**Background**

A maker of chip-making tools needs a gas stick for the purge and vent lines in its gas panels. It is a hand-set pressure regulator with a dial gauge, followed by a solenoid shut-off valve. It carries nitrogen or clean dry air, never toxic gas. A technician sets the pressure at the panel, and the tool's controller switches the flow. The maker needs 1,500 a year.

**Goals**

- Set the outlet from 0 to at least 6 bar by hand, in 4 to 8 turns, with under 2 N m.
- Work from a supply of 10 to 30 bar. That change may shift a setting by at most 0.8 bar.
- Pass 250 standard l/min from 30 bar with at most 1 bar of droop.
- Show the outlet pressure without power, from full vacuum to 6 bar, in steps of 0.25 bar or finer. Setting and reading are done from the front.
- Shut when power fails, and open at any line pressure from 0.5 bar.
- Leave at least 65 mm² free from the shut-off to the outlet, because a larger regulator may feed it later.
- Allow the coil to be exchanged without opening the gas path, and its cable exit to be turned through at least 270 degrees.

**Constraints**

- Inlet: 1/4 face seal, male, 9/16-18. Outlet, in line with it: 3/4-20 twin-ferrule fitting for the tool's 12.7 mm tube.
- Panel: two M5 screws, 19 mm apart.
- Room without the conduit and its fittings: 280 mm long, 150 mm wide, 125 mm off the panel. Mass: 3 kg at most.
- Power: 120 V, 60 Hz, 12 W at most, continuously, at 5 to 45 °C. Exposed metal on the electrical side is earthed.
- Cable: 1/2 liquid-tight conduit, with leads 130 mm longer.
- The tool limits the regulated line to 9 bar in a fault.
- Outward helium leakage: under 1e-4 mbar l/s.
- Particles above 25 µm stay off the seats. Nothing that the gas touches may rust or shed plating.
- One spare connection to the supply side, delivered closed.

## Design

## Two pressures in one stick

The supply side sees 30 bar, and I rate it for 34. Everything after the regulator's seat sees 6 bar in use and must be held to 9 bar in a fault. The shut-off therefore goes downstream, away from the supply. Knob, dial and coil all face away from the panel.

| Choice | Alternative at the brief's limits | Why it loses |
|---|---|---|
| Pilot-operated valve | Direct-acting: 65 mm² needs a 9.1 mm bore, 2.3 mm of lift and 65 mm² × 0.9 MPa = 59 N | On an 11 mm core that takes about 2,300 ampere-turns; the coil carries about 950 continuously at 10 W |
| Regulator diaphragm free over 40 mm | Effective diameter of 20 mm, 314 mm² | A 20 bar supply change on the 23 mm² seat shifts the setting by 1.5 bar |
| Separate bodies on a pipe nipple | One block, 105 × 52 × 40 mm | 1.7 kg of stainless steel before drilling, over half the mass limit |
| Bourdon gauge | Electronic gauge | Reads nothing without power |

## Holding 6 bar against a changing supply

The poppet is pushed shut by the supply, so supply pressure disturbs the setting. Its seat is 5.4 mm across at most, 22.9 mm². The diaphragm works on about 33 mm, 855 mm². From 30 down to 10 bar the setting rises by 22.9 × 2.0 / 855 = 0.054 MPa, or 0.54 bar.

At 6 bar and 34 bar supply the range spring must give 855 × 0.6 + 22.9 × 3.4 + 15 N for the poppet spring = 606 N. The spring has 4 mm wire and 99 N/mm. The M8 screw compresses it by 5.75 × 1.25 = 7.2 mm, which gives 711 N. Then the lower knob nut meets the bonnet. With friction of 0.15 the knob needs about 711 N × 1.1 mm = 0.8 N m.

The diaphragm is 0.1 mm foil of nickel alloy 625, clamped metal to metal on a land 0.4 mm wide. It keeps the range spring, the brass bonnet and the screw out of the gas, so these can be plain or plated. It moves 0.4 mm between stops. The plate above it backs the foil up to its convolution.

A sintered 20 µm disc sits in the inlet port, ahead of both seats. The spare port opens into the poppet's well, on the supply side, and is plugged.

## Letting the gas lift the valve

The coil lifts only a small core off a pilot seat 1.8 mm across: 2.5 mm² × 0.9 MPa = 2.3 N. The pilot bore of 1.5 mm has 3.5 times the area of the 0.8 mm bleed, so the room above the diaphragm empties. At 0.5 bar the ring between the 20 mm seat and the diaphragm's fold gives 440 mm² × 0.05 MPa = 22 N, against a spring of 1.4 N. Without current the core spring shuts the pilot, and the bleed and the main spring close the valve.

The disc lifts 2.5 mm over a 16 mm orifice. The pilot stem's head is chamfered so that it doesn't choke that orifice. The narrowest place is then the outlet fitting's 10.4 mm bore, 85 mm².

## A coil that turns and comes off

Core tube, pole and bonnet are welded, and the coil slides over them. A curved washer pushes it up against the nameplate, which lies in a groove of the pole. The coil's 0.8 mm rim locks the plate. The washer leaves 1.0 mm of travel, so pressing the coil down frees the plate to slide 3.7 mm, and the coil lifts off.

The washer's friction holds the coil where it is turned, as long as the conduit is supported. It also earths the valve to the yoke, to which the earth lead and the conduit hub are welded. With the valve 135 mm from the regulator, the conduit is blocked only for 16 degrees on each side of the knob.

## Hanging the valve from the regulator

Only the regulator is screwed to the panel, and the valve clears it by 3 mm. Even with the full 3 kg at the valve's axis, the nipple's thread root sees 29.4 N × 111 mm / 129 mm³ = 25 MPa.

The gas joints between bodies, fittings and gauge are taped NPT. Nitrogen and air allow this, and each of these can be replaced.

## A dial with an overload stop

The Bourdon tube swings a sector through a link. The tooth ratio is 99 to 9, so 24.5 degrees of sector give the pointer 270. A finger on the lower movement plate stops the tube's tip just past full scale.

## Pieces at 1,500 a year

| Pieces | Material | Process and what it asks |
|---|---|---|
| Valve body, valve bonnet | Stainless 316 | Investment cast, then machined; stock on seal faces |
| Regulator body, gas fittings, valve trim, poppet | 316L | Turned from bar; thread reliefs, drillings that meet |
| Core, pole | Stainless 430 | Turned; a copper shading ring staked in the pole against AC hum |
| Regulator diaphragm | Alloy 625 | Pressed foil; rounded convolution |
| Seat, poppet guide | PCTFE | Turned; bore and cone in one chucking |
| Regulator bonnet | Brass C360, nickel plated | Turned; spanner flats |
| Screw, diaphragm plate | Stainless 303 | Turned |
| Range spring | Spring steel | Coiled, ends ground |
| Valve diaphragm | NBR | Transfer moulded |
| Yoke; hub | S235, zinc plated | Laser cut and bent; turned |
| Bobbin; encapsulation | PA6-GF30; epoxy | Moulded; cast round all inserts |
| Connector, gland nuts, ferrules | 11SMnPb30, zinc plated | Turned |
| Gauge movement | Brass, phosphor bronze link | Turned, laser cut, hobbed |
| Knob; window | Phenolic; PC | Injection moulded; draft |

Bought: screws, nuts, washers, O-ring, filter, plug, hairspring, conduit and its label, tape and dust cap. The coil's red cap is silicone, because the pole below it runs hot.

## From welds to leak test

1. Weld pole, core tube and bonnet, and Bourdon tube, socket and tip. Clean everything that gas will touch.
2. Clamp the valve diaphragm's stack on the pilot stem and close the valve.
3. Press in the filter, then stack the regulator from above: guide, spring, poppet, seat, bushing, foil, slip ring, plate, range spring, button, bonnet, knob.
4. Build the gauge; set span and stop before the dial goes on.
5. Tape and join the gas pieces.
6. Wind the bobbin, solder its leads, slide it into the yoke, press in the flux sleeves and cast the coil. Fit washer, coil, nameplate and cap, then the connector and conduit over the leads. Leak test and cap the inlet.

## Verdict on each target

| Target | Verdict |
|---|---|
| 0 to 6 bar, 4 to 8 turns, under 2 N m | Met by calculation: 711 N for 606 N, 5.75 turns, 0.8 N m |
| Supply shift 0.8 bar | Met by calculation: 0.54 bar |
| 250 l/min, 1 bar droop | To be tested; estimate 0.6 bar |
| Vacuum to 6 bar, 0.25 bar steps, front access | Met: -1 to 6.9 bar, 0.2 bar steps |
| Shuts unpowered, opens from 0.5 bar | To be tested; the forces above allow both |
| 65 mm² free | Met: 85 mm² at full lift |
| Coil exchange, 270 degrees | Met: 328 degrees |
| Gas, panel and conduit connections | Met in size; the outlet is to be tested with the tool's nut and ferrules |
| 280 × 150 × 125 mm | Met: 253 × 133 × 112 mm, with the dust cap on, the cable exit turned outwards and the knob backed out |
| 3 kg | To be weighed; estimate 2.4 kg |
| 12 W, continuous, 45 °C | To be tested; estimate 10 W |
| Earthing | Path complete; resistance to be tested |
| Leads 130 mm longer | Met: 150 mm |
| 30 bar supply, 9 bar fault | Missed: 9 bar isn't held while the shut-off is closed; both sides to be proof tested |
| Helium leakage | To be tested |
| 25 µm, clean wetted parts, spare port | 25 µm not shown: the filter's maker must confirm that 20 µm is an absolute rating, or a finer disc goes in. The rest met: unplated metals; plugged port |

One weak spot I don't accept: the tool's limit acts beyond the shut-off, so while the valve is closed, a leaking regulator seat can raise gauge and valve body to 30 bar and burst the Bourdon tube. Before release, a relief valve with its discharge piped away must be added between regulator and shut-off to hold 9 bar, and room, mass and leakage checked again. Its opening pressure, capacity and discharge have to be worked out first. It must stay shut at the highest setting, which from a 10 bar supply gives (711 - 15 - 22.9 × 1.0) / 855 = 0.79 MPa, or 7.9 bar. Yet at 9 bar it must pass all that a poppet stuck open lets through from 30 bar. The buyer has to say where the discharge may go. The model still lacks this relief valve and its discharge pipe.

I accept three weak spots. At the highest setting, a low supply can drive the gauge onto its stop. At 250 l/min and below, the main disc may float instead of opening fully. The taped joints have to be leak tested one by one.

design.py (build123d, millimetres) builds the pieces and their assembly, and ends with product, the parts list, where each made piece names the folder of its shop programs. Its other words: bodies: what moves as one, the first standing still; joins: how the copies of a body hold; joints: a tree, each at 0 in the pose drawn; after: joints that move first; holds_by: the pair that keeps a setting, or hand, or load; stops: copies that meet at the end of a range; loops: pins that close a linkage; couples: gears, screws, belts and cables; followers: pushed along until they touch; springs: their two ends; order: each copy with the way it comes from, and how far; show: about six seconds of the product at work; stands: false if it is held, hung or bolted down; mounted: what a wall, door or bench holds; slack: loose by nature, but captive; along: threaded on before the wire is fixed; flexes: a piece that bends as the hinge; bends: pressed aside as the other moves; part_of: the larger machine; in_place: wound, tied or threaded where it sits; yearly: how many are made in a year; spec: the ratings, loads, sizes and flows of such a product; aside: pushed off its place meanwhile; harnesses: wires and cables with their ends, holds and runs, cut to length. Part 1 of 3:

FILE: design.py
"""Gas stick: a hand-set regulator with its gauge, a pilot-operated solenoid valve and the coil's conduit."""
from math import atan2, cos, degrees, hypot, radians, sin, tan

from build123d import *


# Threads: major diameter, pitch, tap drill
NPT_HALF, NPT_QUARTER = (21.3, 1.814, 17.5), (13.7, 1.411, 10.6)  # 1/2-14 and 1/4-18 NPT to ASME B1.20.1; studs and gas ports are tapered 1:16
# The conduit hub has that standard's straight coupling thread NPSC, with crests 0.1 flatter
HALF_L, HALF_IN, QUARTER_L, QUARTER_IN = 20, 13.5, 15, 10  # pipe thread lengths, and how far they screw in: hand tight and three turns
GLAND_THREAD = (28, 1.5, 26.5)
BONNET_THREAD, SEAT_THREAD = (48, 1.5, 46.5), (14, 1, 13)
M1_6, M2, M3, M5, M6, M8 = (1.6, 0.35, 1.25), (2, 0.4, 1.6), (3, 0.5, 2.5), (5, 0.8, 4.2), (6, 1, 5), (8, 1.25, 6.8)
POINT, PORT_EDGE = 140, 0.3  # drill point angle; how far the chamfer at a port's mouth reaches past the thread
PRESS, SQUEEZE, PLAY, SLIP = 0.04, 0.1, 0.05, 0.1  # interference of metal and of soft pieces; play of pivots and of slip fits

# Layout
AXIS_Z, REGULATOR_X, GAUGE_Y, COIL_TURN, KNOB_TURN = 21.5, 135, 60, -16.5, 53

# Valve body, from the flow axis
VALVE_L, PORT_AF, PORT_FACE_D, PORT_L, BARREL_D, PORT_THREAD_L = 70, 32, 31, 14, 27, 15.5
FLANGE_Z, FLANGE_T, FLANGE_W, EAR_R, BOLT_PITCH = 17.5, 8, 50, 7, 39
ORIFICE_D, MAIN_SEAT_D, MAIN_SEAT_Z, MAIN_SEAT_EDGE = 16, 20, 14.3, 0.3
GALLERY_D, GALLERY_Z, PASSAGE_D, INLET_DEPTH, OUTLET_DEPTH = 35, 10, 14, 20.5, 16
GASKET_D, GASKET_CORD, GROOVE_W, GROOVE_DEPTH = 39, 2, 2.7, 1.6

# Valve bonnet and trim, from the flange face
BONNET_T, DOME_D, DOME_H, PAD_W, PAD_REACH, PAD_H = 4, 40, 15.8, 17, 31.5, 14.5
MEMBRANE_D, MEMBRANE_T, RIM_GAP, FOLD_R, FOLD_W, FOLD_H = 46, 1, 0.8, 15.5, 3.8, 2.5
DISC_D, DISC_T, DISC_BORE, DISC_GRIP, STEM_HEAD_D, STEM_HEAD_H, DRIVER_SLOT = 21, 2, 7, 1.75, 14, 2, 1.2
HOLDER_D, HOLDER_T, HOLDER_RIM, COLLAR_D, CUP_T, CUP_STOP_D = 27, 1.5, 1.5, 8, 1.5, 19
BLEED_D, BLEED_TUBE_D, BLEED_AT = 0.8, 1.5, Vector(11.9, 0).rotate(Axis.Z, 135)
CUP_FLOOR, CUP_TOP, NOZZLE_Z, NOZZLE_D, PILOT_D, POCKET_D, POCKET_Z, LIFT = 2, 4, 10.2, 1.8, 1.5, 15.5, 11, 2.5
CORE_D, CORE_L, CORE_Z, STROKE, CORE_BORE, CORE_BORE_L = 11, 29.5, 9.5, 3.3, 4, 16  # core and pole are of magnetically annealed bar
TIP_D, TIP_L, LIP_D, LIP_T = 7.2, 3, 6, 0.5
TUBE_D, TUBE_BORE, TUBE_Z, TUBE_L = 12.7, 11.3, 12.5, 37
TUBE_BOSS_D, WELD_ROOM_D, WELD_ROOM_DEPTH, WELD_NECK_D, WELD_NECK_L = 24, 17.5, 1.2, 12.3, 2  # both beads lie below the faces that washer and coil touch
SHADING_D, SHADING_BORE, SHADING_H, SHADING_DEPTH, POLE_HEAD_D, POLE_NECK_D, POLE_HEAD_H = 9, 6.5, 1.5, 1.9, 8, 5, 3.6
POLE_Z = CORE_Z + CORE_L + STROKE

# Coil, from its underside
COIL_Z, COIL_H, COIL_L, COIL_W, COIL_END_W, COIL_RIM = 16.5, 47, 47, 49, 36, 0.8
HUB_Z, HUB_D, HUB_COLLAR_D, HUB_NECK_D = 26, 24.5, 25.5, 21
NAMEPLATE_T, RED_CAP_D, RED_CAP_H = 0.8, 16, 5
YOKE_T, YOKE_W, YOKE_TAIL, COIL_BORE, SLEEVE_D, SLEEVE_L, SKIN = 3, 32, 16, 13, 15, 10, 2
WASHER_D, WASHER_T, WASHER_BOW, WASHER_Z = 28, 0.4, 1.2, COIL_Z + SKIN - 1.4  # the coil can be pushed down by more than its rim is high
BOBBIN_D, BOBBIN_BORE, BOBBIN_WALL, SPOOL_D, SPOOL_FILLET, WINDING_D, WRAP_D = 34.5, 15.2, 1.5, 17.6, 0.5, 33, 33.5
CUSHION_BORE, CUSHION_T, WIRE_SLOT_W, WIRE_SLOT_FLOOR = 20, 0.8, 1.2, 0.9  # the cushion's bore leaves the bobbin's gate free
BLOCK_L, BLOCK_W, BLOCK_X, BLOCK_NOSE_X = 31, 9, COIL_L / 2 - SKIN - YOKE_T, 20.5
TERMINAL_D, TERMINAL_L, TERMINAL_PIN_D, TERMINAL_BORE, TERMINAL_FLOOR = 2.4, 2.5, 1.5, 1.3, 0.7
LEAD_D, LEAD_PITCH, LEAD_HOLE_D, LEAD_DROP, EARTH_RISE = 3, 5, 12.5, 3, 6
KEYHOLE = 3.7  # how far the nameplate slides under the pole's head; the red cap covers the whole keyhole
RIM_W = 2.1  # wide enough for cast resin
NAMEPLATE_Z = COIL_H - COIL_RIM
LEAD_X = BLOCK_NOSE_X + TERMINAL_L
YOKE_H = NAMEPLATE_Z - 2 * SKIN
BOBBIN_Z, BOBBIN_H = SKIN + YOKE_T + CUSHION_T, YOKE_H - 2 * (YOKE_T + CUSHION_T)
POLE_GROOVE_Z = COIL_Z + NAMEPLATE_Z + NAMEPLATE_T - POLE_Z
POLE_GROOVES = [(POLE_HEAD_D - 1, POLE_GROOVE_Z + 1, POLE_GROOVE_Z + 2.4), (POLE_NECK_D, POLE_GROOVE_Z - 2, POLE_GROOVE_Z)]  # for the cap's bead and the nameplate

# Conduit, along its axis from the coil's axis
YOKE_X, COLLAR_X, HUB_X, CONNECTOR_X, FREE_NUT_X, BAND_X, CONDUIT_END_X = COIL_L / 2 - SKIN, 25.5, 44.5, 47.5, 183, 149, 214
CONNECTOR_AF, CONNECTOR_CORNERS, CONNECTOR_HEX_L, CONNECTOR_NECK_D, CONNECTOR_D, CONNECTOR_L = 30, 33.6, 3.6, 28.6, 29.8, 18.5
CONNECTOR_FLOOR, CONNECTOR_TAPPED, CONNECTOR_TAIL = 2.5, 10.5, CONNECTOR_X - HUB_X + HALF_IN
GLAND_AF, GLAND_HEX_L, GLAND_THREAD_L, GLAND_BORE = 28, 7.5, 9, 21.6
WEDGE, TAKE_UP = 15, 0.2  # the cones' half angle; run home, the nut bears on the ring this much before it would meet the barrel
CONDUIT_D, CONDUIT_BORE, CONDUIT_PITCH, BAND_L = 21, 16, 4.5, 24  # liquid-tight, trade size 1/2
FERRULE_D, FERRULE_LIP, FERRULE_L, FERRULE_BORE, THROAT_EDGE = 25, 2.5, 17, 14, 0.5
HELIX_D, HELIX_ROOT_D, HELIX_GAP, HELIX_RELIEF = 17, 15.7, 2, 4  # the ferrule screws into the spiral of any bore from 15.8 to 16.3
RING_D, RING_COLLAR_L, RING_L, RING_ROOT_D, RING_TIP_D, RING_BITE = 26, 4, 14, 24, 22.8, 0.2
GATE_SINK = 0.5  # a flat on the collar keeps the gate's vestige off the connector's bore
LEAD_L, LEAD_ENDS = 150, {"live": (-45, -25), "neutral": (0, -15), "earth": (16, 0)}  # the length that a junction box needs
CONDUIT_X = CONNECTOR_X + CONNECTOR_FLOOR + FERRULE_LIP
GLAND_X = CONNECTOR_X + CONNECTOR_L + TAKE_UP

# Regulator, from its base
BODY_D, BODY_H, BODY_NECK_Z, PORT_R, SPOT_D = 52, 41, 30.5, 24, 15
SKIRT_D, SKIRT_Z, SKIRT_TOP, TOWER_D, TOWER_Z = 54, 32, 47, 34, 52
TAPPED_L, DRILLED_L, DUCT_D, DUCT_R, MOUNT_PITCH, MOUNT_TAP = 13, 13.5, 4, 12.5, 19, (M5, 6, 8.5)
DUCTS, MOUNT_HOLES = [(0, DUCT_R), (-DUCT_R, 0)], [(-MOUNT_PITCH / 2, 0), (MOUNT_PITCH / 2, 0)]
CHAMBER_D, CHAMBER_Z, LAND_H, SEAT_Z, SEAT_T, SEAT_BORE, WELL_D, WELL_Z = 40, 37, 1, 29, 2, 4.8, 9, 9
FILTER_D, FILTER_T, FILTER_R, PLENUM_D, PLENUM_R, FEED_D, GUIDE_H, LEAD_IN = 10, 1.5, 8.5, 8, 7, 5, 7, 0.6
STEM_D, POPPET_D, POPPET_Z, TAIL_D, TAIL_L, CONE, CONE_EDGE, TRAVEL = 2.4, 7, 26.4, 3.5, 16, 120, 0.3, 0.4  # the tail is in its guide even on the free spring
STEM_GAP, SEAL_LAND = 0.15, 0.4  # the poppet seats before the plate meets its stop; a narrow land bites the diaphragm
BUSHING_AF, SLOT_W, SLOT_DEPTH = 15, 3, 2
FOIL_D, FOIL_T, WAVE_R, WAVE_W, WAVE_H, WAVE_FILLET = 44, 0.1, 16.4, 6.4, 0.7, 1.4
SLIP_RING_D, SLIP_RING_T, SLIP_RING_SKIRT = 46, 1.5, 0.9
PLATE_D, PLATE_TOP, SPRING_ROOM_D, ROOF_Z, TOWER_TOP, BOSS_AF, BOSS_TOP = 34, 44.5, 27, 82, 79.5, 30, 89.5
VENT_D, VENT_Z, BUTTON_Z, BUTTON_T, SCREW_TOP, SCREW_AF, NUT_T = 2, 61, 76.5, 2.5, 109, 6, 4
TURNS, IDLE_TURNS = 5.75, 0.8  # from where the spring begins to press: in to 100 psi, and out to the stop
PLATE_FOOT_D, PLATE_RELIEF, SPIGOT_D, SPIGOT_H, SCREW_COLLAR_D, SCREW_COLLAR_T = 26, 1.5, 16, 3, 11, 1.5
KNOB_Z, KNOB_H, KNOB_D, KNOB_TOP_D, LOBES, LOBE_R, LOBE_REACH, LOBE_Z, LOBE_TOP = 72, 39, 45, 41.5, 6, 4.5, 26.5, 7, 37.5
BLUE_CAP_D, BLUE_CAP_T, PRY_NOTCH_W, PRY_NOTCH_TURN = 28, 1.5, 3, -25
KNOB_WALL, KNOB_ROOF, KNOB_WELL_D, WELL_FOOT_D, WEB_T = 2, 3, 25, 24.6, 4
HOOK_W, HOOK_T, HOOK_NOSE, BARB = 5, 1, 2, 0.4  # the blue cap's two hooks
CLAMP_Z = BODY_H + FOIL_T
SKIRT_FLOOR_Z = BODY_H - LAND_H / 2
SCREW_Z = ROOF_Z - IDLE_TURNS * M8[1]
BUSHING_L = CHAMBER_Z + SQUEEZE - SEAT_Z - SEAT_T  # its head locks on the floor once the seat is squeezed
NUT_Z = BOSS_TOP + TURNS * M8[1]  # the lower nut stops the knob on the bonnet
WEB_Z = NUT_Z + NUT_T
FLATS_Z = WEB_Z - 1.5  # leaves room to set the nuts for the highest pressure

# Coil springs: wire, outside diameter, active coils, free and fitted length
CORE_SPRING = (0.3, 3.6, 20, 28, CORE_BORE_L + STROKE)
CUP_SPRING = (0.8, 14.5, 3, 12, POCKET_Z - CUP_FLOOR)
POPPET_SPRING = (0.8, 6.8, 4, 14, POPPET_Z - WELL_Z - GUIDE_H)
RANGE_SPRING = (4, 24.6, 3, 32.1, BUTTON_Z - PLATE_TOP)  # ends ground; 99 N/mm, for 100 psi at the stop with 34 bar at the inlet

# Gauge, from its middle on the socket's axis
CASE_D, CASE_T, CASE_TOP, WINDOW_D, WINDOW_Z, WINDOW_TOP, RIBS = 53.4, 1.5, 15, 57, 7.5, 17.5, 90
WINDOW_THREAD, WINDOW_MOUTH, WINDOW_FILLET, CASE_EDGE = (53, 0.75), 1.5, 1, 0.8
DIAL_D, DIAL_T, SCALE_R, SWEEP, PSI_RANGE, TICK_W, TICK_DEPTH = 49, 0.6, 17.5, 270, (-14.7, 100), 0.15, 0.3
NEEDLE_L, NEEDLE_TAIL, POINTER_T, POINTER_Z, POINTER_BORE = 19, 11.5, 0.5, 13.5, 3
POINTER_HUB_D, POINTER_HUB_H, POINTER_HUB_BORE, RIVET_D, RIVET_H = 5, 1.2, 1, 4, 0.4
SOCKET_W, SOCKET_TOP, SOCKET_BOTTOM, SOCKET_Y, SHOULDER_Y, SOCKET_BORE = 14, 7, -10, -10, -31, 3
OPENING_Y, OPENING_PLAY, CASE_TILT = -18.5, 0.2, 35  # the socket is tilted in under the case's closed rim
BOURDON_R, BOURDON_X, BOURDON_ARC, BOURDON_W, BOURDON_H, BOURDON_WALL = 19, -3, 270, 2.2, 9, 0.25
UNCURL_AT, UNCURL = (BOURDON_X - 4, 4), (-0.5, 3.45)  # the tip turns about the centroid of the arc, from vacuum to the stop at 104 psi
TUBE_SLOT_W = 7  # lets the laser reach all round the tube's seam
END_W, END_TAP, PIVOT_D, ARBOR_D, STOP_W = 4, (M1_6, 3.5, 4.7), 1.2, 2, 3
LINK_W, LINK_T, LINK_PIN_D, LINK_HEAD_D, LOOP_L, LOOP_W = 3.6, 0.5, 2, 3, 4, 1
MODULE, PINION_TEETH, WHEEL_TEETH, SECTOR_TEETH, SHIFT, MESH_TURN, CRANK_R, CRANK_TURN = 0.3, 9, 99, 12, 0.3, 135, 3.7, 205
FRAME_T, PILLAR_D, PILLAR_SEAT_D, PILLAR_BORE, PILLAR_H, SECTOR_Z, HAIR_Z, HAIR_R = 0.8, 4, 3.2, 2.1, 3.8, 9.4, 8.1, 4.5
DIAL_SCREWS, CASE_SCREWS = [(-4, -13.5), (4, -13.5)], [(-3.5, -13), (3.5, -13)]
DIAL_TAP, CASE_TAP, CASE_HOLE_D, SOCKET_BORE_Y, TUBE_FEED_D = (M2, 5.5, 7), (M3, 5.3, 6.8), 3.4, 1.5 - BOURDON_R, 1.6
SECTOR_AT = Vector(-MODULE * (PINION_TEETH + WHEEL_TEETH) / 2, 0).rotate(Axis.Z, MESH_TURN)
PIVOTS = [(SECTOR_AT.X, SECTOR_AT.Y), (0, 0), (-HAIR_R, 0)]  # sector, pinion, the hairspring's pin
CRANK = Vector(CRANK_R, 0).rotate(Axis.Z, CRANK_TURN)
CRANK_AT = SECTOR_AT + CRANK.rotate(Axis.Z, MESH_TURN)
END_AT = Vector(BOURDON_X + BOURDON_R, -END_W / 2)
LINK_L = (END_AT - CRANK_AT).length
PILLAR_Z = SOCKET_TOP + FRAME_T
DIAL_Z = PILLAR_Z + PILLAR_H + FRAME_T
LEAF_Z, LEAF_H = SECTOR_Z - PILLAR_Z - 0.3, FRAME_T + 0.6
LINK_Z, END_Z = SECTOR_Z + FRAME_T, -BOURDON_H / 2 - 0.5

# Fittings. Male ends: thread, bore, bead circle or cone's mouth, nose, tip to hexagon, hexagon across flats
FACE_SEAL_QUARTER = ((14.29, 1.411), 4.6, 7.85, 12.2, 15.7, 16)  # face seal 1/4, 9/16-18
COMPRESSION_HALF = ((19.05, 1.27), 10.4, 15, 17.4, 12, 22)  # twin-ferrule fitting for 1/2 tube, 3/4-20; nut and ferrules stay on the tool's tube
TUBE_SOCKET_D, TUBE_SOCKET_L, FERRULE_SEAT = 12.8, 12.7, 20  # takes the 12.7 tube; half angle of the front ferrule's seat
BEAD_H, BEAD_W, NOSE_L, OUTLET_NOSE_L, HEX_L = 0.4, 1.8, 4.8, 2, 7
REDUCER_AF, NIPPLE_AF, NIPPLE_BORE, INLET_TAIL, OUTLET_TAIL = 22, 14, 7, 17, 18
DUST_CAP_L, DUST_CAP_ON, DUST_CAP_WALL, DUST_FLANGE_D, PLUG_L = 16, 10.5, 1.3, 19, 15.5
REDUCER_X = VALVE_L / 2 - HALF_IN + HALF_L
NIPPLE_X = REDUCER_X + HEX_L - QUARTER_IN
NIPPLE_L = REGULATOR_X - PORT_R + QUARTER_IN - NIPPLE_X
INLET_X = REGULATOR_X + PORT_R - QUARTER_IN + INLET_TAIL
INLET_TIP_X = INLET_X + HEX_L + FACE_SEAL_QUARTER[4]
OUTLET_X = HALF_IN - VALVE_L / 2 - OUTLET_TAIL
OUTLET_TIP_X = OUTLET_X - HEX_L - COMPRESSION_HALF[4]
CUT = Mode.SUBTRACT


# ---------------------------------------------------------------- Features that many pieces share
def turned(*outline, mode=Mode.ADD, on=Plane.XY):
    """Revolves an outline of (diameter, height) about the plane's normal."""
    with BuildSketch(Plane(on.origin, on.x_dir, -on.y_dir)) as section:
        Polygon(*[(d / 2, z) for d, z in outline], align=None)
    revolve(section.sketch, Axis(on.origin, on.z_dir), mode=mode)


def rod(d, low, high, mode=Mode.ADD, on=Plane.XY):
    turned((0, low), (d, low), (d, high), (0, high), mode=mode, on=on)


def ring(d, bore, low, high, mode=Mode.ADD):
    turned((bore, low), (d, low), (d, high), (bore, high), mode=mode)


def drill(d, depth, on):
    turned((0, 0), (d, 0), (d, -depth), (0, -depth - d / 2 / tan(radians(POINT / 2))), mode=CUT, on=on)


def tap(thread, length, depth, on):
    drill(thread[2], depth, on)
    rod(thread[0], -length, 0, CUT, on)


def port(thread, length, depth, on):
    tap(thread, length, depth, on)
    turned((0, 0), (thread[0] + 2 * PORT_EDGE, 0), (thread[0], -PORT_EDGE), (0, -PORT_EDGE), mode=CUT, on=on)


def root(thread):
    return round(thread[0] - 1.55 * thread[1], 1)


def relief(thread):
    return round(1.6 * thread[1], 1)


def stud(thread, shoulder, tip, nose=None):
    """A male thread, with a relief at its shoulder and a chamfer at its tip."""
    d, core, way = thread[0], root(thread), 1 if tip > shoulder else -1
    first, last = shoulder + way * relief(thread), tip - way * (d - (nose or core)) / 2
    turned((0, shoulder), (core, shoulder), (core, first), (d, first), (d, last), (nose or core, tip), (0, tip))


def hexagon(flats, low, high):
    """A hexagon whose corners are chamfered at 30 degrees."""
    corners = flats / cos(radians(30))
    drop = (corners - flats + 0.6) / 2 * tan(radians(30))
    with BuildPart() as nut:
        with BuildSketch(Plane.XY.offset(low)):
            RegularPolygon(corners / 2, 6)
        extrude(amount=high - low)
        turned((0, low), (flats - 0.4, low), (corners + 0.2, low + drop), (corners + 0.2, high - drop), (flats - 0.4, high), (0, high), mode=Mode.INTERSECT)
    add(nut.part)


def rims(d, *heights):
    """The round edges of that diameter at those heights."""
    circles = edges().filter_by(GeomType.CIRCLE)
    return [e for e in circles if abs(2 * e.radius - d) < 1e-3 and any(abs(e.arc_center.Z - z) < 1e-3 for z in heights)]


def level(z, at=(0, 0), up=1):
    return Plane((*at, z), x_dir=(1, 0, 0), z_dir=(0, 0, up))


def side(angle, reach, z=0):
    """An upright face that looks outward at that angle."""
    way = Vector(1, 0).rotate(Axis.Z, angle)
    return Plane(way * reach + Vector(0, 0, z), x_dir=(0, 0, 1), z_dir=way)


def make_sleeve(d, bore, length):
    with BuildPart() as p:
        ring(d, bore, 0, length)
    return p.part


def make_spring(wire, outer, coils, free, fitted):
    return make_sleeve(outer, outer - 2 * wire, fitted)


# ---------------------------------------------------------------- Solenoid valve
def flange_outline():
    with BuildSketch() as s:
        Rectangle(FLANGE_W, BOLT_PITCH)
        Rectangle(BOLT_PITCH, FLANGE_W)
        with GridLocations(BOLT_PITCH, BOLT_PITCH, 2, 2):
            Circle(EAR_R)
        fillet([v for v in s.vertices() if abs(max(abs(v.X), abs(v.Y)) - FLANGE_W / 2) < 1e-3], EAR_R)
    return s.sketch


def valve_body_casting(stock=0):
    with BuildPart() as p:
        rod(BARREL_D, -VALVE_L / 2, VALVE_L / 2, on=side(0, 0))
        with BuildSketch(side(0, VALVE_L / 2 - PORT_L), side(180, VALVE_L / 2 - PORT_L)):
            RegularPolygon(PORT_AF / 2, 6, major_radius=False)
        extrude(amount=PORT_L + stock)
        with BuildSketch(level(FLANGE_Z - FLANGE_T)):
            add(flange_outline())
        extrude(amount=FLANGE_T + stock)
        rod(GALLERY_D + 6, GALLERY_Z - 4, GALLERY_Z)
        split(bisect_by=level(FLANGE_Z + stock), keep=Keep.BOTTOM)
        ring(GALLERY_D, MAIN_SEAT_D, GALLERY_Z, FLANGE_Z + stock, CUT)
        fillet(rims(GALLERY_D, GALLERY_Z) + rims(MAIN_SEAT_D, GALLERY_Z), 1.5)
        rod(MAIN_SEAT_D, MAIN_SEAT_Z + stock, FLANGE_Z + stock, CUT)
        with BuildSketch(level(FLANGE_Z)) as window:  # joins the inlet port to the gallery
            Circle(GALLERY_D / 2 - 0.5)
            Circle(MAIN_SEAT_D / 2 + 0.5, mode=CUT)
            Rectangle(GALLERY_D, ORIFICE_D, align=(Align.MIN, Align.CENTER), mode=Mode.INTERSECT)
            fillet(window.vertices(), 2)
        extrude(amount=-FLANGE_Z - 5, mode=CUT)
        fillet(faces().filter_by_position(Axis.Z, -5.01, -4.99).edges(), 1.5)
    return p.part


def make_valve_body():
    with BuildPart() as p:
        add(valve_body_casting())
        drill(ORIFICE_D, MAIN_SEAT_Z + ORIFICE_D / 2, level(MAIN_SEAT_Z))
        chamfer(rims(MAIN_SEAT_D, MAIN_SEAT_Z) + rims(ORIFICE_D, MAIN_SEAT_Z), MAIN_SEAT_EDGE)
        ring(GASKET_D + GASKET_CORD + GROOVE_W, GASKET_D + GASKET_CORD - GROOVE_W, FLANGE_Z - GROOVE_DEPTH, FLANGE_Z, CUT)
        port(NPT_HALF, PORT_THREAD_L, INLET_DEPTH, side(0, VALVE_L / 2))
        port(NPT_HALF, PORT_THREAD_L, OUTLET_DEPTH, side(180, VALVE_L / 2))
        drill(PASSAGE_D, VALVE_L / 2, side(180, VALVE_L / 2))
        for angle in (0, 180):  # the hexagons are chamfered at 30 degrees
            turned((PORT_FACE_D, 0), (PORT_FACE_D + 8, 0), (PORT_FACE_D + 8, -4 * tan(radians(30))), mode=CUT, on=side(angle, VALVE_L / 2))
        with GridLocations(BOLT_PITCH, BOLT_PITCH, 2, 2):
            Hole(M6[0] / 2)
    return p.part


def valve_bonnet_casting(stock=0):
    with BuildPart() as p:
        with BuildSketch(level(-stock)):
            add(flange_outline())
        extrude(amount=BONNET_T + stock)
        turned((0, 0), (DOME_D, 0), (DOME_D, 7), (DOME_D - 12, DOME_H - 1), (DOME_D - 12, DOME_H), (0, DOME_H))
        rod(TUBE_BOSS_D, DOME_H, WASHER_Z + stock)
        fillet(rims(TUBE_BOSS_D, DOME_H), 0.6)
        fillet(rims(DOME_D, 7), 4)
        fillet(rims(DOME_D, BONNET_T), 1)
        with BuildPart():  # the pad that the casting is gated on
            with Locations((0, 0, -stock)):
                Box(PAD_W, PAD_REACH, PAD_H + stock, align=(Align.CENTER, Align.MAX, Align.MIN))
            fillet(edges().group_by(Axis.Z)[-1].filter_by(Axis.Y), 1)
        with GridLocations(BOLT_PITCH, BOLT_PITCH, 2, 2):
            Hole(6.6 / 2)
    return p.part


def make_valve_bonnet():
    with BuildPart() as p:
        add(valve_bonnet_casting())
        rod(MEMBRANE_D + 0.4, 0, RIM_GAP, CUT)
        turned((0, 0), (GALLERY_D, 0), (GALLERY_D, 3.5), (HOLDER_D - 1, CUP_TOP + LIFT), (0, CUP_TOP + LIFT), mode=CUT)
        rod(POCKET_D, 0, POCKET_Z, CUT)
        rod(TUBE_BORE + 0.2, 0, TUBE_Z, CUT)
        rod(TUBE_D, TUBE_Z, WASHER_Z, CUT)
        turned((0, 0), (WELD_ROOM_D + 2 * WELD_ROOM_DEPTH, 0), (WELD_ROOM_D, -WELD_ROOM_DEPTH), (0, -WELD_ROOM_DEPTH), mode=CUT, on=level(WASHER_Z))
    return p.part


def make_valve_diaphragm():
    with BuildPart() as p:
        with BuildSketch(Plane.XZ):
            with Locations((COLLAR_D / 2, 0)):
                Rectangle((MEMBRANE_D - COLLAR_D) / 2, MEMBRANE_T, align=Align.MIN)
            with Locations((FOLD_R, 0)):
                SlotOverall(2 * FOLD_H, FOLD_W, rotation=90)
                SlotOverall(2 * (FOLD_H - MEMBRANE_T), FOLD_W - 2 * MEMBRANE_T, rotation=90, mode=CUT)
            split(bisect_by=Plane.ZX)
        revolve(axis=Axis.Z)
        with Locations(BLEED_AT):
            Hole(BLEED_TUBE_D / 2)
    return p.part


def make_disc_holder():
    with BuildPart() as p:
        rod(HOLDER_D, -HOLDER_T - HOLDER_RIM, 0)
        fillet(rims(HOLDER_D, 0), 0.5)
        rod(DISC_D, -HOLDER_T - HOLDER_RIM, -HOLDER_T, CUT)  # the rim confines the seat disc
        rod(COLLAR_D, 0, RIM_GAP)
        Hole((M5[0] + SLIP) / 2)
        with Locations(BLEED_AT):
            Hole(BLEED_TUBE_D / 2)
    return p.part


def make_pilot_stem():
    head = -HOLDER_T - DISC_GRIP  # the head squeezes the seat disc, and backs it to 1 inside the orifice
    with BuildPart() as p:
        rod(STEM_HEAD_D, head - STEM_HEAD_H, head)
        chamfer(rims(STEM_HEAD_D, head - STEM_HEAD_H), STEM_HEAD_H - 0.5)
        rod(DISC_BORE, head, -HOLDER_T)
        rod(M5[0], head, CUP_FLOOR - 0.4)
        stud(M5, CUP_FLOOR - 0.4, NOZZLE_Z - 1)
        turned((0, NOZZLE_Z - 1), (NOZZLE_D + 1, NOZZLE_Z - 1), (NOZZLE_D, NOZZLE_Z), (0, NOZZLE_Z))
        Hole(PILOT_D / 2)
        with Locations((0, 0, head - STEM_HEAD_H)):
            Box(DRIVER_SLOT, STEM_HEAD_D, 2 * DRIVER_SLOT, mode=CUT)
    return p.part


def make_bleed_tube():
    return make_sleeve(BLEED_TUBE_D + PRESS / 2, BLEED_D, HOLDER_RIM + HOLDER_T + RIM_GAP + CUP_T)  # it also keeps holder, diaphragm and cup in line


def make_seat_disc():
    return make_sleeve(DISC_D, DISC_BORE, DISC_T)


def make_diaphragm_cup():
    with BuildPart() as p:
        rod(HOLDER_D, 0, CUP_T)
        fillet(rims(HOLDER_D, 0, CUP_T), 0.5)
        rod(CUP_STOP_D, 0, CUP_TOP - RIM_GAP)
        rod(POCKET_D, CUP_FLOOR - RIM_GAP, CUP_TOP, CUT)
        Hole((M5[0] + SLIP) / 2)
        with Locations(BLEED_AT):
            Hole(BLEED_TUBE_D / 2 + SLIP)
    return p.part


def make_core():
    with BuildPart() as p:
        rod(CORE_D, 0, CORE_L)
        chamfer(rims(CORE_D, 0, CORE_L), 0.4)
        rod(LIP_D, 0, LIP_T, CUT)
        rod(TIP_D, LIP_T, LIP_T + TIP_L, CUT)  # the tip snaps in behind the lip
        rod(CORE_BORE, CORE_L - CORE_BORE_L, CORE_L, CUT)
    return p.part


def make_core_tip():
    return make_sleeve(TIP_D + SQUEEZE, 0, TIP_L)


def make_core_tube():
    with BuildPart() as p:
        ring(TUBE_D, TUBE_BORE, 0, TUBE_L - WELD_NECK_L)
        ring(WELD_NECK_D, TUBE_BORE, 0, TUBE_L)
    return p.part


def make_shading_ring():
    return make_sleeve(SHADING_D + PRESS, SHADING_BORE + SLIP, SHADING_H)


def pole_blank():
    seam, top = TUBE_Z + TUBE_L - POLE_Z, POLE_GROOVE_Z + POLE_HEAD_H
    with BuildPart() as p:
        rod(TUBE_BORE - PLAY, 0, seam)
        rod(WELD_NECK_D, seam, POLE_GROOVE_Z)
        rod(TUBE_D, seam + WELD_NECK_L, POLE_GROOVE_Z)
        rod(POLE_HEAD_D, POLE_GROOVE_Z, top)
        chamfer(rims(POLE_HEAD_D, top), 0.6)
        for groove in POLE_GROOVES:
            ring(TUBE_D, *groove, CUT)
        ring(SHADING_D, SHADING_BORE, 0, SHADING_DEPTH, CUT)
    return p.part


def make_pole():
    with BuildPart() as p:
        add(pole_blank())
        with PolarLocations(SHADING_D / 2, 3):  # three lugs are staked over the shading ring
            Box(1.2, 1.2, 0.2, mode=CUT)
            with Locations((0, 0, SHADING_DEPTH - SHADING_H)):
                Box(0.5, 1.2, 0.25, align=(Align.CENTER, Align.CENTER, Align.MAX))
    return p.part


# ---------------------------------------------------------------- Coil
def make_bobbin():
    with BuildPart() as p:
        turned((BOBBIN_BORE, BOBBIN_H / 2), (BOBBIN_BORE + 0.35, 0), (BOBBIN_D, 0), (BOBBIN_D, BOBBIN_WALL - 0.2), (SPOOL_D, BOBBIN_WALL), (SPOOL_D, BOBBIN_H / 2))
        fillet(rims(SPOOL_D, BOBBIN_WALL), SPOOL_FILLET)
        with Locations((0, SPOOL_D / 2 + SLIP, WIRE_SLOT_FLOOR)):  # leads the wire's start out under the layers
            Box(WIRE_SLOT_W, BOBBIN_D, BOBBIN_WALL, align=(Align.CENTER, Align.MIN, Align.MIN), mode=CUT)
        mirror(about=level(BOBBIN_H / 2))
    return p.part


def between_flanges(d, bore):
    with BuildPart() as p:
        turned((SPOOL_D, BOBBIN_WALL), (BOBBIN_D, BOBBIN_WALL - 0.2), (BOBBIN_D, BOBBIN_H - BOBBIN_WALL + 0.2), (SPOOL_D, BOBBIN_H - BOBBIN_WALL))
        fillet(rims(SPOOL_D, BOBBIN_WALL, BOBBIN_H - BOBBIN_WALL), SPOOL_FILLET)
        ring(d, bore, 0, BOBBIN_H, Mode.INTERSECT)
    return p.part


def make_winding():
    return between_flanges(WINDING_D, BOBBIN_BORE)


def make_coil_wrap():
    return between_flanges(WRAP_D, WINDING_D)


def make_terminal_block():
    # it lies between wrap and yoke; the resin passes its nose into the hub
    with BuildPart() as p:
        with BuildSketch(level(BLOCK_X)):
            RectangleRounded(BLOCK_L, BLOCK_W, 1)
        extrude(amount=-BLOCK_X)
        rod(WRAP_D, -BLOCK_L, BLOCK_L, CUT, Plane.YZ)
        rod(BLOCK_W - 0.7, BLOCK_X, BLOCK_NOSE_X)
        with Locations((0, 0, BLOCK_NOSE_X)), GridLocations(0, LEAD_PITCH, 1, 2):
            Hole(TERMINAL_PIN_D / 2, TERMINAL_L)
    return p.part


def make_terminal():
    # the magnet wire is wrapped round the cup, and soldered together with the lead in it
    with BuildPart() as p:
        rod(TERMINAL_PIN_D, -TERMINAL_L, 0)
        rod(TERMINAL_D, 0, TERMINAL_L)
        drill(TERMINAL_BORE, TERMINAL_L - TERMINAL_FLOOR, level(TERMINAL_L))
    return p.part


def make_flux_sleeve():
    with BuildPart() as p:
        ring(SLEEVE_D + PRESS, COIL_BORE, 0, SLEEVE_L)
        chamfer(rims(SLEEVE_D + PRESS, SLEEVE_L), 0.4)
    return p.part


def make_coil_cushion():
    return make_sleeve(BOBBIN_D, CUSHION_BORE, CUSHION_T)  # insulates, and takes up the bent yoke's tolerance


def make_yoke():
    with BuildPart() as p:
        for inset, mode in ((0, Mode.ADD), (YOKE_T, CUT)):
            with BuildSketch(Plane.XZ) as s:
                with Locations((-YOKE_TAIL, inset)):
                    Rectangle(YOKE_TAIL + YOKE_X - inset, YOKE_H - 2 * inset, align=Align.MIN)
                fillet(s.vertices().group_by(Axis.X)[-1], 2 * YOKE_T - inset)
            extrude(amount=YOKE_W / 2, both=True, mode=mode)
        Hole(SLEEVE_D / 2)
        rod(LEAD_HOLE_D, -YOKE_T, 0, CUT, side(0, YOKE_X, HUB_Z - SKIN - LEAD_DROP))
    return p.part


def make_conduit_hub():
    length = HUB_X - YOKE_X
    with BuildPart() as p:
        rod(HUB_NECK_D, 0, length)
        rod(HUB_D, COLLAR_X - YOKE_X, length)
        chamfer(rims(HUB_D, length), 0.5)
        port(NPT_HALF, PORT_THREAD_L, length, level(length))
    return p.part


def coil_outline(inset=0):
    x, y, bulge = COIL_L / 2 - inset, COIL_END_W / 2 - inset / 2, COIL_W / 2 - inset
    with BuildSketch() as s:
        with BuildLine():
            for way in (1, -1):
                ThreePointArc((-x, way * y), (0, way * bulge), (x, way * y))
                Line((way * x, -y), (way * x, y))
        make_face()
        fillet(s.vertices(), 1.5)
    return s.sketch


def coil_inserts():
    """What the encapsulation is cast round, where it lies."""
    leads = side(0, 0, HUB_Z - LEAD_DROP).location
    return {"Yoke-1": Pos(0, 0, SKIN) * make_yoke(), "Conduit hub-1": side(0, YOKE_X, HUB_Z).location * make_conduit_hub(),
            "Bobbin-1": Pos(0, 0, BOBBIN_Z) * make_bobbin(), "Coil wrap-1": Pos(0, 0, BOBBIN_Z) * make_coil_wrap(),
            "Coil cushion-1": Pos(0, 0, BOBBIN_Z - CUSHION_T) * make_coil_cushion(), "Coil cushion-2": Pos(0, 0, BOBBIN_Z + BOBBIN_H) * make_coil_cushion(),
            "Terminal block-1": leads * make_terminal_block(),
            "Terminal-1": leads * Pos(0, LEAD_PITCH / 2, BLOCK_NOSE_X) * make_terminal(), "Terminal-2": leads * Pos(0, -LEAD_PITCH / 2, BLOCK_NOSE_X) * make_terminal()}


def make_encapsulation():
    with BuildPart() as p:
        extrude(coil_outline(), COIL_H, dir=(0, 0, 1))
        fillet(edges().group_by(Axis.Z)[0], 1)
        with BuildSketch(level(NAMEPLATE_Z)):  # the rim locks the nameplate until the coil is pushed down; a blade fits the notch behind
            add(coil_outline(RIM_W))
            with Locations((-COIL_L / 2, 0)):
                Rectangle(6, 7)
        extrude(amount=COIL_RIM, mode=CUT)
        rod(HUB_COLLAR_D, YOKE_X, COLLAR_X, on=side(0, 0, HUB_Z))
        rod(WINDING_D + 0.2, BOBBIN_Z + 0.5, BOBBIN_Z + BOBBIN_H - 0.5, CUT)
        rod(CUSHION_BORE + 0.2, SKIN, SKIN + YOKE_H, CUT)
        rod(LEAD_PITCH + LEAD_D, 0, BLOCK_NOSE_X - 1, CUT, side(0, 0, HUB_Z - LEAD_DROP))
        for insert in coil_inserts().values():
            add(insert, mode=CUT)
        rod(WASHER_D + 1, 0, SKIN, CUT)  # bares the yoke, so that the spring washer earths the valve
        Hole(COIL_BORE / 2)
        for y, z, x in ((-LEAD_PITCH / 2, -LEAD_DROP, LEAD_X), (LEAD_PITCH / 2, -LEAD_DROP, LEAD_X), (0, EARTH_RISE, YOKE_X)):
            rod(LEAD_D, x, COLLAR_X, CUT, Plane((0, y, HUB_Z + z), z_dir=(1, 0, 0)))  # the resin is cast tight round the leads and takes their pull
        for y in (-LEAD_PITCH / 2, LEAD_PITCH / 2):
            rod(TERMINAL_PIN_D, BLOCK_NOSE_X, LEAD_X, CUT, Plane((0, y, HUB_Z - LEAD_DROP), z_dir=(1, 0, 0)))
    return p.part


def make_nameplate():
    with BuildPart() as p:
        with BuildSketch():
            add(coil_outline(RIM_W + 0.25))
            Circle(POLE_NECK_D / 2 + 0.15, mode=CUT)
            with Locations((-KEYHOLE, 0)):
                Circle(POLE_HEAD_D / 2 + 0.15, mode=CUT)
        extrude(amount=NAMEPLATE_T)
    return p.part


def make_red_cap():
    bore, bead, roof = POLE_HEAD_D + SLIP, POLE_HEAD_D - 0.7, POLE_HEAD_H + SLIP
    with BuildPart() as p:
        turned((0, RED_CAP_H), (RED_CAP_D - 0.4, RED_CAP_H), (RED_CAP_D, 0), (bore, 0), (bore, 1.1), (bead, 1.8), (bead, 2.3), (bore, 2.3), (bore, roof), (0, roof))
        fillet(rims(RED_CAP_D - 0.4, RED_CAP_H), 1)
        turned((bore + 2, 0), (RED_CAP_D - 2.4, 0), (RED_CAP_D - 2.8, roof), (bore + 2.2, roof), mode=CUT)
        fillet(rims(bore, roof) + rims(bore + 2.2, roof) + rims(RED_CAP_D - 2.8, roof), 0.3)
    return p.part


# ---------------------------------------------------------------- Regulator
def make_regulator_body():
    with BuildPart() as p:
        rod(BODY_D, 0, BODY_NECK_Z)
        chamfer(rims(BODY_D, 0), 1)
        stud(BONNET_THREAD, BODY_NECK_Z, BODY_H - LAND_H)
        turned((0, BODY_NECK_Z), (FOIL_D, BODY_NECK_Z), (FOIL_D, BODY_H - 0.3), (CHAMBER_D + 2 * SEAL_LAND, BODY_H), (0, BODY_H))
        rod(CHAMBER_D, CHAMBER_Z, BODY_H, CUT)
        rod(SEAT_THREAD[0], SEAT_Z + SEAT_T, CHAMBER_Z, CUT)
        rod(SEAT_THREAD[2], SEAT_Z, CHAMBER_Z, CUT)
        rod(WELL_D, WELL_Z, SEAT_Z, CUT)
        for angle in (0, 90, 180, 270):  # inlet, gauge, outlet, spare
            rod(SPOT_D, 0, 5, CUT, side(angle, PORT_R, AXIS_Z))
            port(NPT_QUARTER, TAPPED_L, DRILLED_L, side(angle, PORT_R, AXIS_Z))
        rod(FILTER_D - SQUEEZE, FILTER_R, PORT_R, CUT, side(0, 0, AXIS_Z))
        drill(PLENUM_D, PORT_R - PLENUM_R, side(0, PORT_R, AXIS_Z))
        drill(FEED_D, PORT_R, side(0, PORT_R, AXIS_Z))
        drill(DUCT_D, PORT_R, side(270, PORT_R, AXIS_Z))
        for at in DUCTS:
            drill(DUCT_D, CHAMBER_Z - AXIS_Z, level(CHAMBER_Z, at))
        for at in MOUNT_HOLES:
            tap(*MOUNT_TAP, level(0, at, -1))
    return p.part


def make_seat():
    with BuildPart() as p:
        ring(SEAT_THREAD[2] - SLIP, SEAT_BORE, 0, SEAT_T)
        turned((0, 0), (SEAT_BORE + 2 * CONE_EDGE, 0), (0, (SEAT_BORE / 2 + CONE_EDGE) / tan(radians(CONE / 2))), mode=CUT)
    return p.part


def make_seat_bushing():
    top = BODY_H - TRAVEL - CHAMBER_Z + BUSHING_L  # stops the diaphragm
    with BuildPart() as p:
        stud(SEAT_THREAD, BUSHING_L, 0.8)
        rod(root(SEAT_THREAD), 0, BUSHING_L)
        hexagon(BUSHING_AF, BUSHING_L, top)
        Hole(FEED_D / 2)
        with Locations((0, 0, top)):
            Box(SLOT_W, 2 * BUSHING_AF, 2 * SLOT_DEPTH, mode=CUT)
    return p.part


def make_poppet_guide():
    with BuildPart() as p:
        ring(WELL_D - SLIP, TAIL_D, 0, GUIDE_H)
        chamfer(rims(TAIL_D, GUIDE_H), LEAD_IN)
    return p.part


def make_poppet():
    slope = 1 / tan(radians(CONE / 2))
    apex, top = SEAT_Z - POPPET_Z + (CONE_EDGE + SEAT_BORE / 2) * slope, BODY_H - STEM_GAP - POPPET_Z
    with BuildPart() as p:
        turned((0, 0), (POPPET_D, 0), (POPPET_D, apex - POPPET_D / 2 * slope), (0, apex))
        rod(STEM_D, 0, top)
        rod(POPPET_SPRING[1] - 2 * POPPET_SPRING[0] - 0.3, -1.5, 0)  # centres the spring
        rod(TAIL_D - SLIP, -TAIL_L, 0)
        chamfer(rims(STEM_D, top) + rims(TAIL_D - SLIP, -TAIL_L), 0.3)
    return p.part


def make_regulator_diaphragm():
    inner, outer = WAVE_R - WAVE_W / 2, WAVE_R + WAVE_W / 2
    with BuildPart() as p:
        with BuildSketch(Plane.XZ) as section:
            with BuildLine():
                for z in (0, FOIL_T):
                    ThreePointArc((inner, z), (WAVE_R, z + WAVE_H), (outer, z))
                for foot, edge in ((inner, 0), (outer, FOIL_D / 2)):
                    Polyline((foot, 0), (edge, 0), (edge, FOIL_T), (foot, FOIL_T))
            make_face()
            fillet(section.vertices().filter_by_position(Axis.X, inner - 0.1, outer + 0.1), WAVE_FILLET)
        revolve(axis=Axis.Z)
    return p.part


def make_diaphragm_plate():
    top = PLATE_TOP - CLAMP_Z
    with BuildPart() as p:
        rod(PLATE_FOOT_D + 2, 0, top)  # backs the foil as far as its convolution
        fillet(rims(PLATE_FOOT_D + 2, 0), 1)
        rod(PLATE_D, PLATE_RELIEF, top)
        rod(SPIGOT_D, top, top + SPIGOT_H)
        chamfer(rims(SPIGOT_D, top + SPIGOT_H), 0.5)
    return p.part


def make_slip_ring():
    # its skirt centres the foil on the body; the bonnet turns on its greased top, and its dry underside stays put
    edge = 0.3
    with BuildPart() as p:
        ring(SLIP_RING_D, CHAMBER_D - 2 * edge, -SLIP_RING_SKIRT, SLIP_RING_T)
        rod(FOIL_D + 2 * SLIP, -SLIP_RING_SKIRT, 0, CUT)
        fillet(rims(CHAMBER_D - 2 * edge, 0), edge)
    return p.part


def make_spring_button():
    with BuildPart() as p:
        rod(SPRING_ROOM_D - 0.4, 0, BUTTON_T)
        rod(SPIGOT_D, -SPIGOT_H, 0)
        chamfer(rims(SPIGOT_D, -SPIGOT_H), 0.5)
        drill(FEED_D, 1, level(BUTTON_T))
    return p.part


def make_regulator_bonnet():
    with BuildPart() as p:
        turned((0, SKIRT_Z), (SKIRT_D, SKIRT_Z), (SKIRT_D, SKIRT_TOP), (TOWER_D + 3, TOWER_Z - 1), (TOWER_D + 3, TOWER_Z),
               (TOWER_D, TOWER_Z), (TOWER_D, BOSS_TOP), (0, BOSS_TOP))
        fillet(rims(SKIRT_D, SKIRT_TOP), 3)
        chamfer(rims(SKIRT_D, SKIRT_Z) + rims(TOWER_D, BOSS_TOP), 0.5)
        with BuildSketch(level(TOWER_TOP)):  # tightened to 70 N m
            Circle(TOWER_D)
            RegularPolygon(BOSS_AF / 2, 6, major_radius=False, mode=CUT)
        extrude(amount=BOSS_TOP - TOWER_TOP, mode=CUT)
        rod(BONNET_THREAD[0], SKIRT_Z, SKIRT_FLOOR_Z, CUT)
        rod(BONNET_THREAD[0] + 0.4, SKIRT_FLOOR_Z - relief(BONNET_THREAD), SKIRT_FLOOR_Z, CUT)
        rod(BONNET_THREAD[2], SKIRT_Z, CLAMP_Z + SLIP_RING_T, CUT)
        rod(PLATE_D + 0.4, SKIRT_Z, PLATE_TOP, CUT)
        chamfer(rims(PLATE_D + 0.4, CLAMP_Z + SLIP_RING_T), LEAD_IN)
        rod(SPRING_ROOM_D, CLAMP_Z, ROOF_Z, CUT)
        rod(M8[0], ROOF_Z, BOSS_TOP, CUT)
        drill(VENT_D, 6, side(90, TOWER_D / 2, VENT_Z))
    return p.part


def make_adjusting_screw():
    tip, top = BUTTON_Z + BUTTON_T - 1 - SCREW_Z, SCREW_TOP - SCREW_Z
    slope = 1 / 2 / tan(radians(POINT / 2))
    with BuildPart() as p:
        stud(M8, 0, top)
        rod(SCREW_COLLAR_D, -SCREW_COLLAR_T, 0)  # the collar stops the screw under the bonnet's roof
        turned((0, 0), (FEED_D - 0.4, 0), (FEED_D - 0.4, tip - 0.4 * slope), (2, tip - (FEED_D - 2) * slope), (0, tip - (FEED_D - 2) * slope))
        with BuildSketch(level(FLATS_Z - SCREW_Z)):
            Circle(M8[0])
            Rectangle(2 * M8[0], SCREW_AF, mode=CUT)
        extrude(amount=top, mode=CUT)
    return p.part


def lobe_outline(d, r):
    with BuildSketch() as s:
        Circle(d / 2)
        with PolarLocations(LOBE_REACH - LOBE_R, LOBES):
            Circle(r)
        fillet([v for v in s.vertices() if abs(hypot(v.X, v.Y) - d / 2) < 1e-3], LOBE_R)
    return s.sketch


def make_knob():
    web = WEB_Z - KNOB_Z
    with BuildPart() as p:
        turned((0, LOBE_Z), (KNOB_D, LOBE_Z), (KNOB_TOP_D, KNOB_H), (0, KNOB_H))
        fillet(rims(KNOB_TOP_D, KNOB_H), 2.5)
        with BuildPart():
            for z, d, r in ((LOBE_Z, KNOB_D, LOBE_R), (LOBE_TOP, KNOB_TOP_D, LOBE_R - 0.6)):
                with BuildSketch(level(z)):
                    add(lobe_outline(d - 0.6, r))
            loft()
            fillet(edges().group_by(Axis.Z)[-1], 3)
        turned((0, 0), (KNOB_D - 0.5, 0), (KNOB_D - 0.2, LOBE_Z), (0, LOBE_Z))
        turned((0, 0), (KNOB_D - 2 * KNOB_WALL, 0), (KNOB_TOP_D - 2 * KNOB_WALL, KNOB_H - KNOB_ROOF), (KNOB_WELL_D + 7, KNOB_H - KNOB_ROOF), (KNOB_WELL_D + 6, web), (0, web), mode=CUT)
        turned((0, web + WEB_T), (WELL_FOOT_D, web + WEB_T), (KNOB_WELL_D, KNOB_H), (0, KNOB_H), mode=CUT)
        rod(BLUE_CAP_D + 0.3, KNOB_H - BLUE_CAP_T, KNOB_H, CUT)
        with Locations((0, 0, KNOB_H)), PolarLocations(BLUE_CAP_D / 2 + 0.3, 1, PRY_NOTCH_TURN):
            Hole(PRY_NOTCH_W / 2, BLUE_CAP_T)
        with BuildSketch(level(web)):
            Circle(M8[0] / 2 + 0.2)
            Rectangle(2 * M8[0], SCREW_AF + 0.25, mode=Mode.INTERSECT)
            with PolarLocations(WELL_FOOT_D / 2 - HOOK_T / 2, 2, PRY_NOTCH_TURN + 90):  # windows, in which the cap's hooks catch under the well's wall
                Rectangle(HOOK_T + 2, HOOK_W + 1)
        extrude(amount=WEB_T, taper=0.7, mode=CUT)
    return p.part

def make_knob_cap():
    catch, outside, barb = WEB_Z + WEB_T - KNOB_Z - KNOB_H + BLUE_CAP_T, WELL_FOOT_D - SLIP, WELL_FOOT_D + 2 * BARB
    inside, tip = outside - 2 * HOOK_T, catch - HOOK_NOSE
    with BuildPart() as p:
        # the barb leads in at 20 degrees, and its sloping back lets go when the cap is prised
        turned((inside - 0.2, 0), (outside, 0), (outside, catch), (barb, catch - 0.25), (barb, catch - 0.6), (outside - 0.1, tip), (inside + 0.1, tip))
        rod(BLUE_CAP_D, 0, BLUE_CAP_T)
        fillet(rims(inside - 0.2, 0), 0.5)
        fillet(rims(outside, 0), 0.2)
        with BuildSketch(Plane.XZ):
            for way in (1, -1):
                Polygon((way * HOOK_W / 2, 0), (way * BLUE_CAP_D, 0), (way * BLUE_CAP_D, tip), (way * (HOOK_W / 2 - 0.4), tip), align=None)
        extrude(amount=BLUE_CAP_D, both=True, mode=CUT)
    return p.part


# ---------------------------------------------------------------- Gauge
def make_gauge_socket():
    tip = GAUGE_Y - PORT_R + QUARTER_IN
    with BuildPart() as p:
        with Locations((0, SHOULDER_Y, SOCKET_BOTTOM)):
            Box(SOCKET_W, SOCKET_Y - SHOULDER_Y, SOCKET_TOP - SOCKET_BOTTOM, align=(Align.CENTER, Align.MIN, Align.MIN))
        with BuildPart(mode=Mode.PRIVATE) as stem:
            stud(NPT_QUARTER, -SHOULDER_Y, tip)
        add(stem.part, rotation=(90, 0, 0))
        drill(SOCKET_BORE, tip + SOCKET_BORE_Y, side(270, tip))
        tube_end = Plane((BOURDON_X, -BOURDON_R, 0), x_dir=(0, 0, 1), z_dir=(-1, 0, 0))
        with BuildSketch(tube_end):
            Rectangle(CASE_D, TUBE_SLOT_W)
        extrude(amount=SOCKET_W, mode=CUT)
        drill(TUBE_FEED_D, -BOURDON_X, tube_end)
        for at in DIAL_SCREWS:
            tap(*DIAL_TAP, level(SOCKET_TOP, at))
        for at in CASE_SCREWS:
            tap(*CASE_TAP, level(SOCKET_BOTTOM, at, -1))
    return p.part


def make_bourdon_tube():
    with BuildPart() as p:
        with BuildSketch(Plane.XZ):
            with Locations((BOURDON_R, 0)):
                for wall, mode in ((0, Mode.ADD), (BOURDON_WALL, CUT)):
                    RectangleRounded(BOURDON_W - 2 * wall, BOURDON_H - 2 * wall, BOURDON_W / 2 - 0.1 - wall, mode=mode)
        revolve(axis=Axis.Z, revolution_arc=BOURDON_ARC)
    return p.part


def make_tube_end():
    with BuildPart() as p:
        Box(END_W, END_W, LINK_Z - END_Z, align=(Align.CENTER, Align.CENTER, Align.MIN))
        tap(*END_TAP, level(LINK_Z - END_Z))
    return p.part


def make_link():
    with BuildPart() as p:
        with BuildSketch():
            SlotCenterPoint((LINK_L / 2, 0), (0, 0), LINK_W)
        extrude(amount=LINK_T)
        with Locations((0, 0), (LINK_L, 0)):
            Hole((LINK_PIN_D + PLAY) / 2)
    return p.part


def make_link_pin():
    with BuildPart() as p:
        rod(PIVOT_D + PRESS, -FRAME_T - 0.2, 0)
        rod(LINK_PIN_D, 0, LINK_T + SLIP)
        rod(LINK_HEAD_D, LINK_T + SLIP, 2 * LINK_T)
    return p.part


def gear_r(teeth, modules=0):
    """The radius so many modules outside the pitch circle."""
    return MODULE * (teeth / 2 + modules)


def gear_teeth(teeth, shift, first, count):
    """So many involute teeth of a wheel; tooth 0 lies along X."""
    def involute(r):
        roll = max((r / gear_r(teeth) / cos(radians(20))) ** 2 - 1, 0) ** 0.5
        return degrees(roll - atan2(roll, 1))

    half = degrees(1.5 + 2 * shift * tan(radians(20))) / teeth + involute(gear_r(teeth))
    radii = [gear_r(teeth, shift + up) for up in (-1.4, -0.6, -0.2, 0.4, 1)]
    with BuildSketch() as s:
        with PolarLocations(0, count, 360 / teeth * first, 360 / teeth * count):
            Polygon(*[Vector(r, 0).rotate(Axis.Z, way * (half - involute(r))) for way in (-1, 1) for r in radii[::-way]], align=None)
    return s.sketch


def sector_outline(rim_r):
    with BuildSketch() as s:
        with BuildLine():
            rim = CenterArc((0, 0), rim_r, (2.5 - SECTOR_TEETH) * 360 / WHEEL_TEETH, SECTOR_TEETH * 360 / WHEEL_TEETH)
            Polyline(rim @ 1, (0, 0), rim @ 0)
        make_face()
        Circle(ARBOR_D / 2 + FRAME_T)
        with BuildSketch(mode=Mode.PRIVATE) as tail:  # the span is set by opening or closing this loop: crank 3 to 4.5
            with Locations((CRANK_R / 2, 0)):
                SlotCenterToCenter(2 * LOOP_L, CRANK_R + LOOP_W, rotation=90)
                SlotCenterToCenter(2 * LOOP_L, CRANK_R - LOOP_W, rotation=90, mode=CUT)
            split(bisect_by=Plane.XZ)
            with Locations((CRANK_R, 0)):
                Circle(PIVOT_D / 2 + 0.7)
        add(tail.sketch, rotation=CRANK_TURN)
    return s.sketch
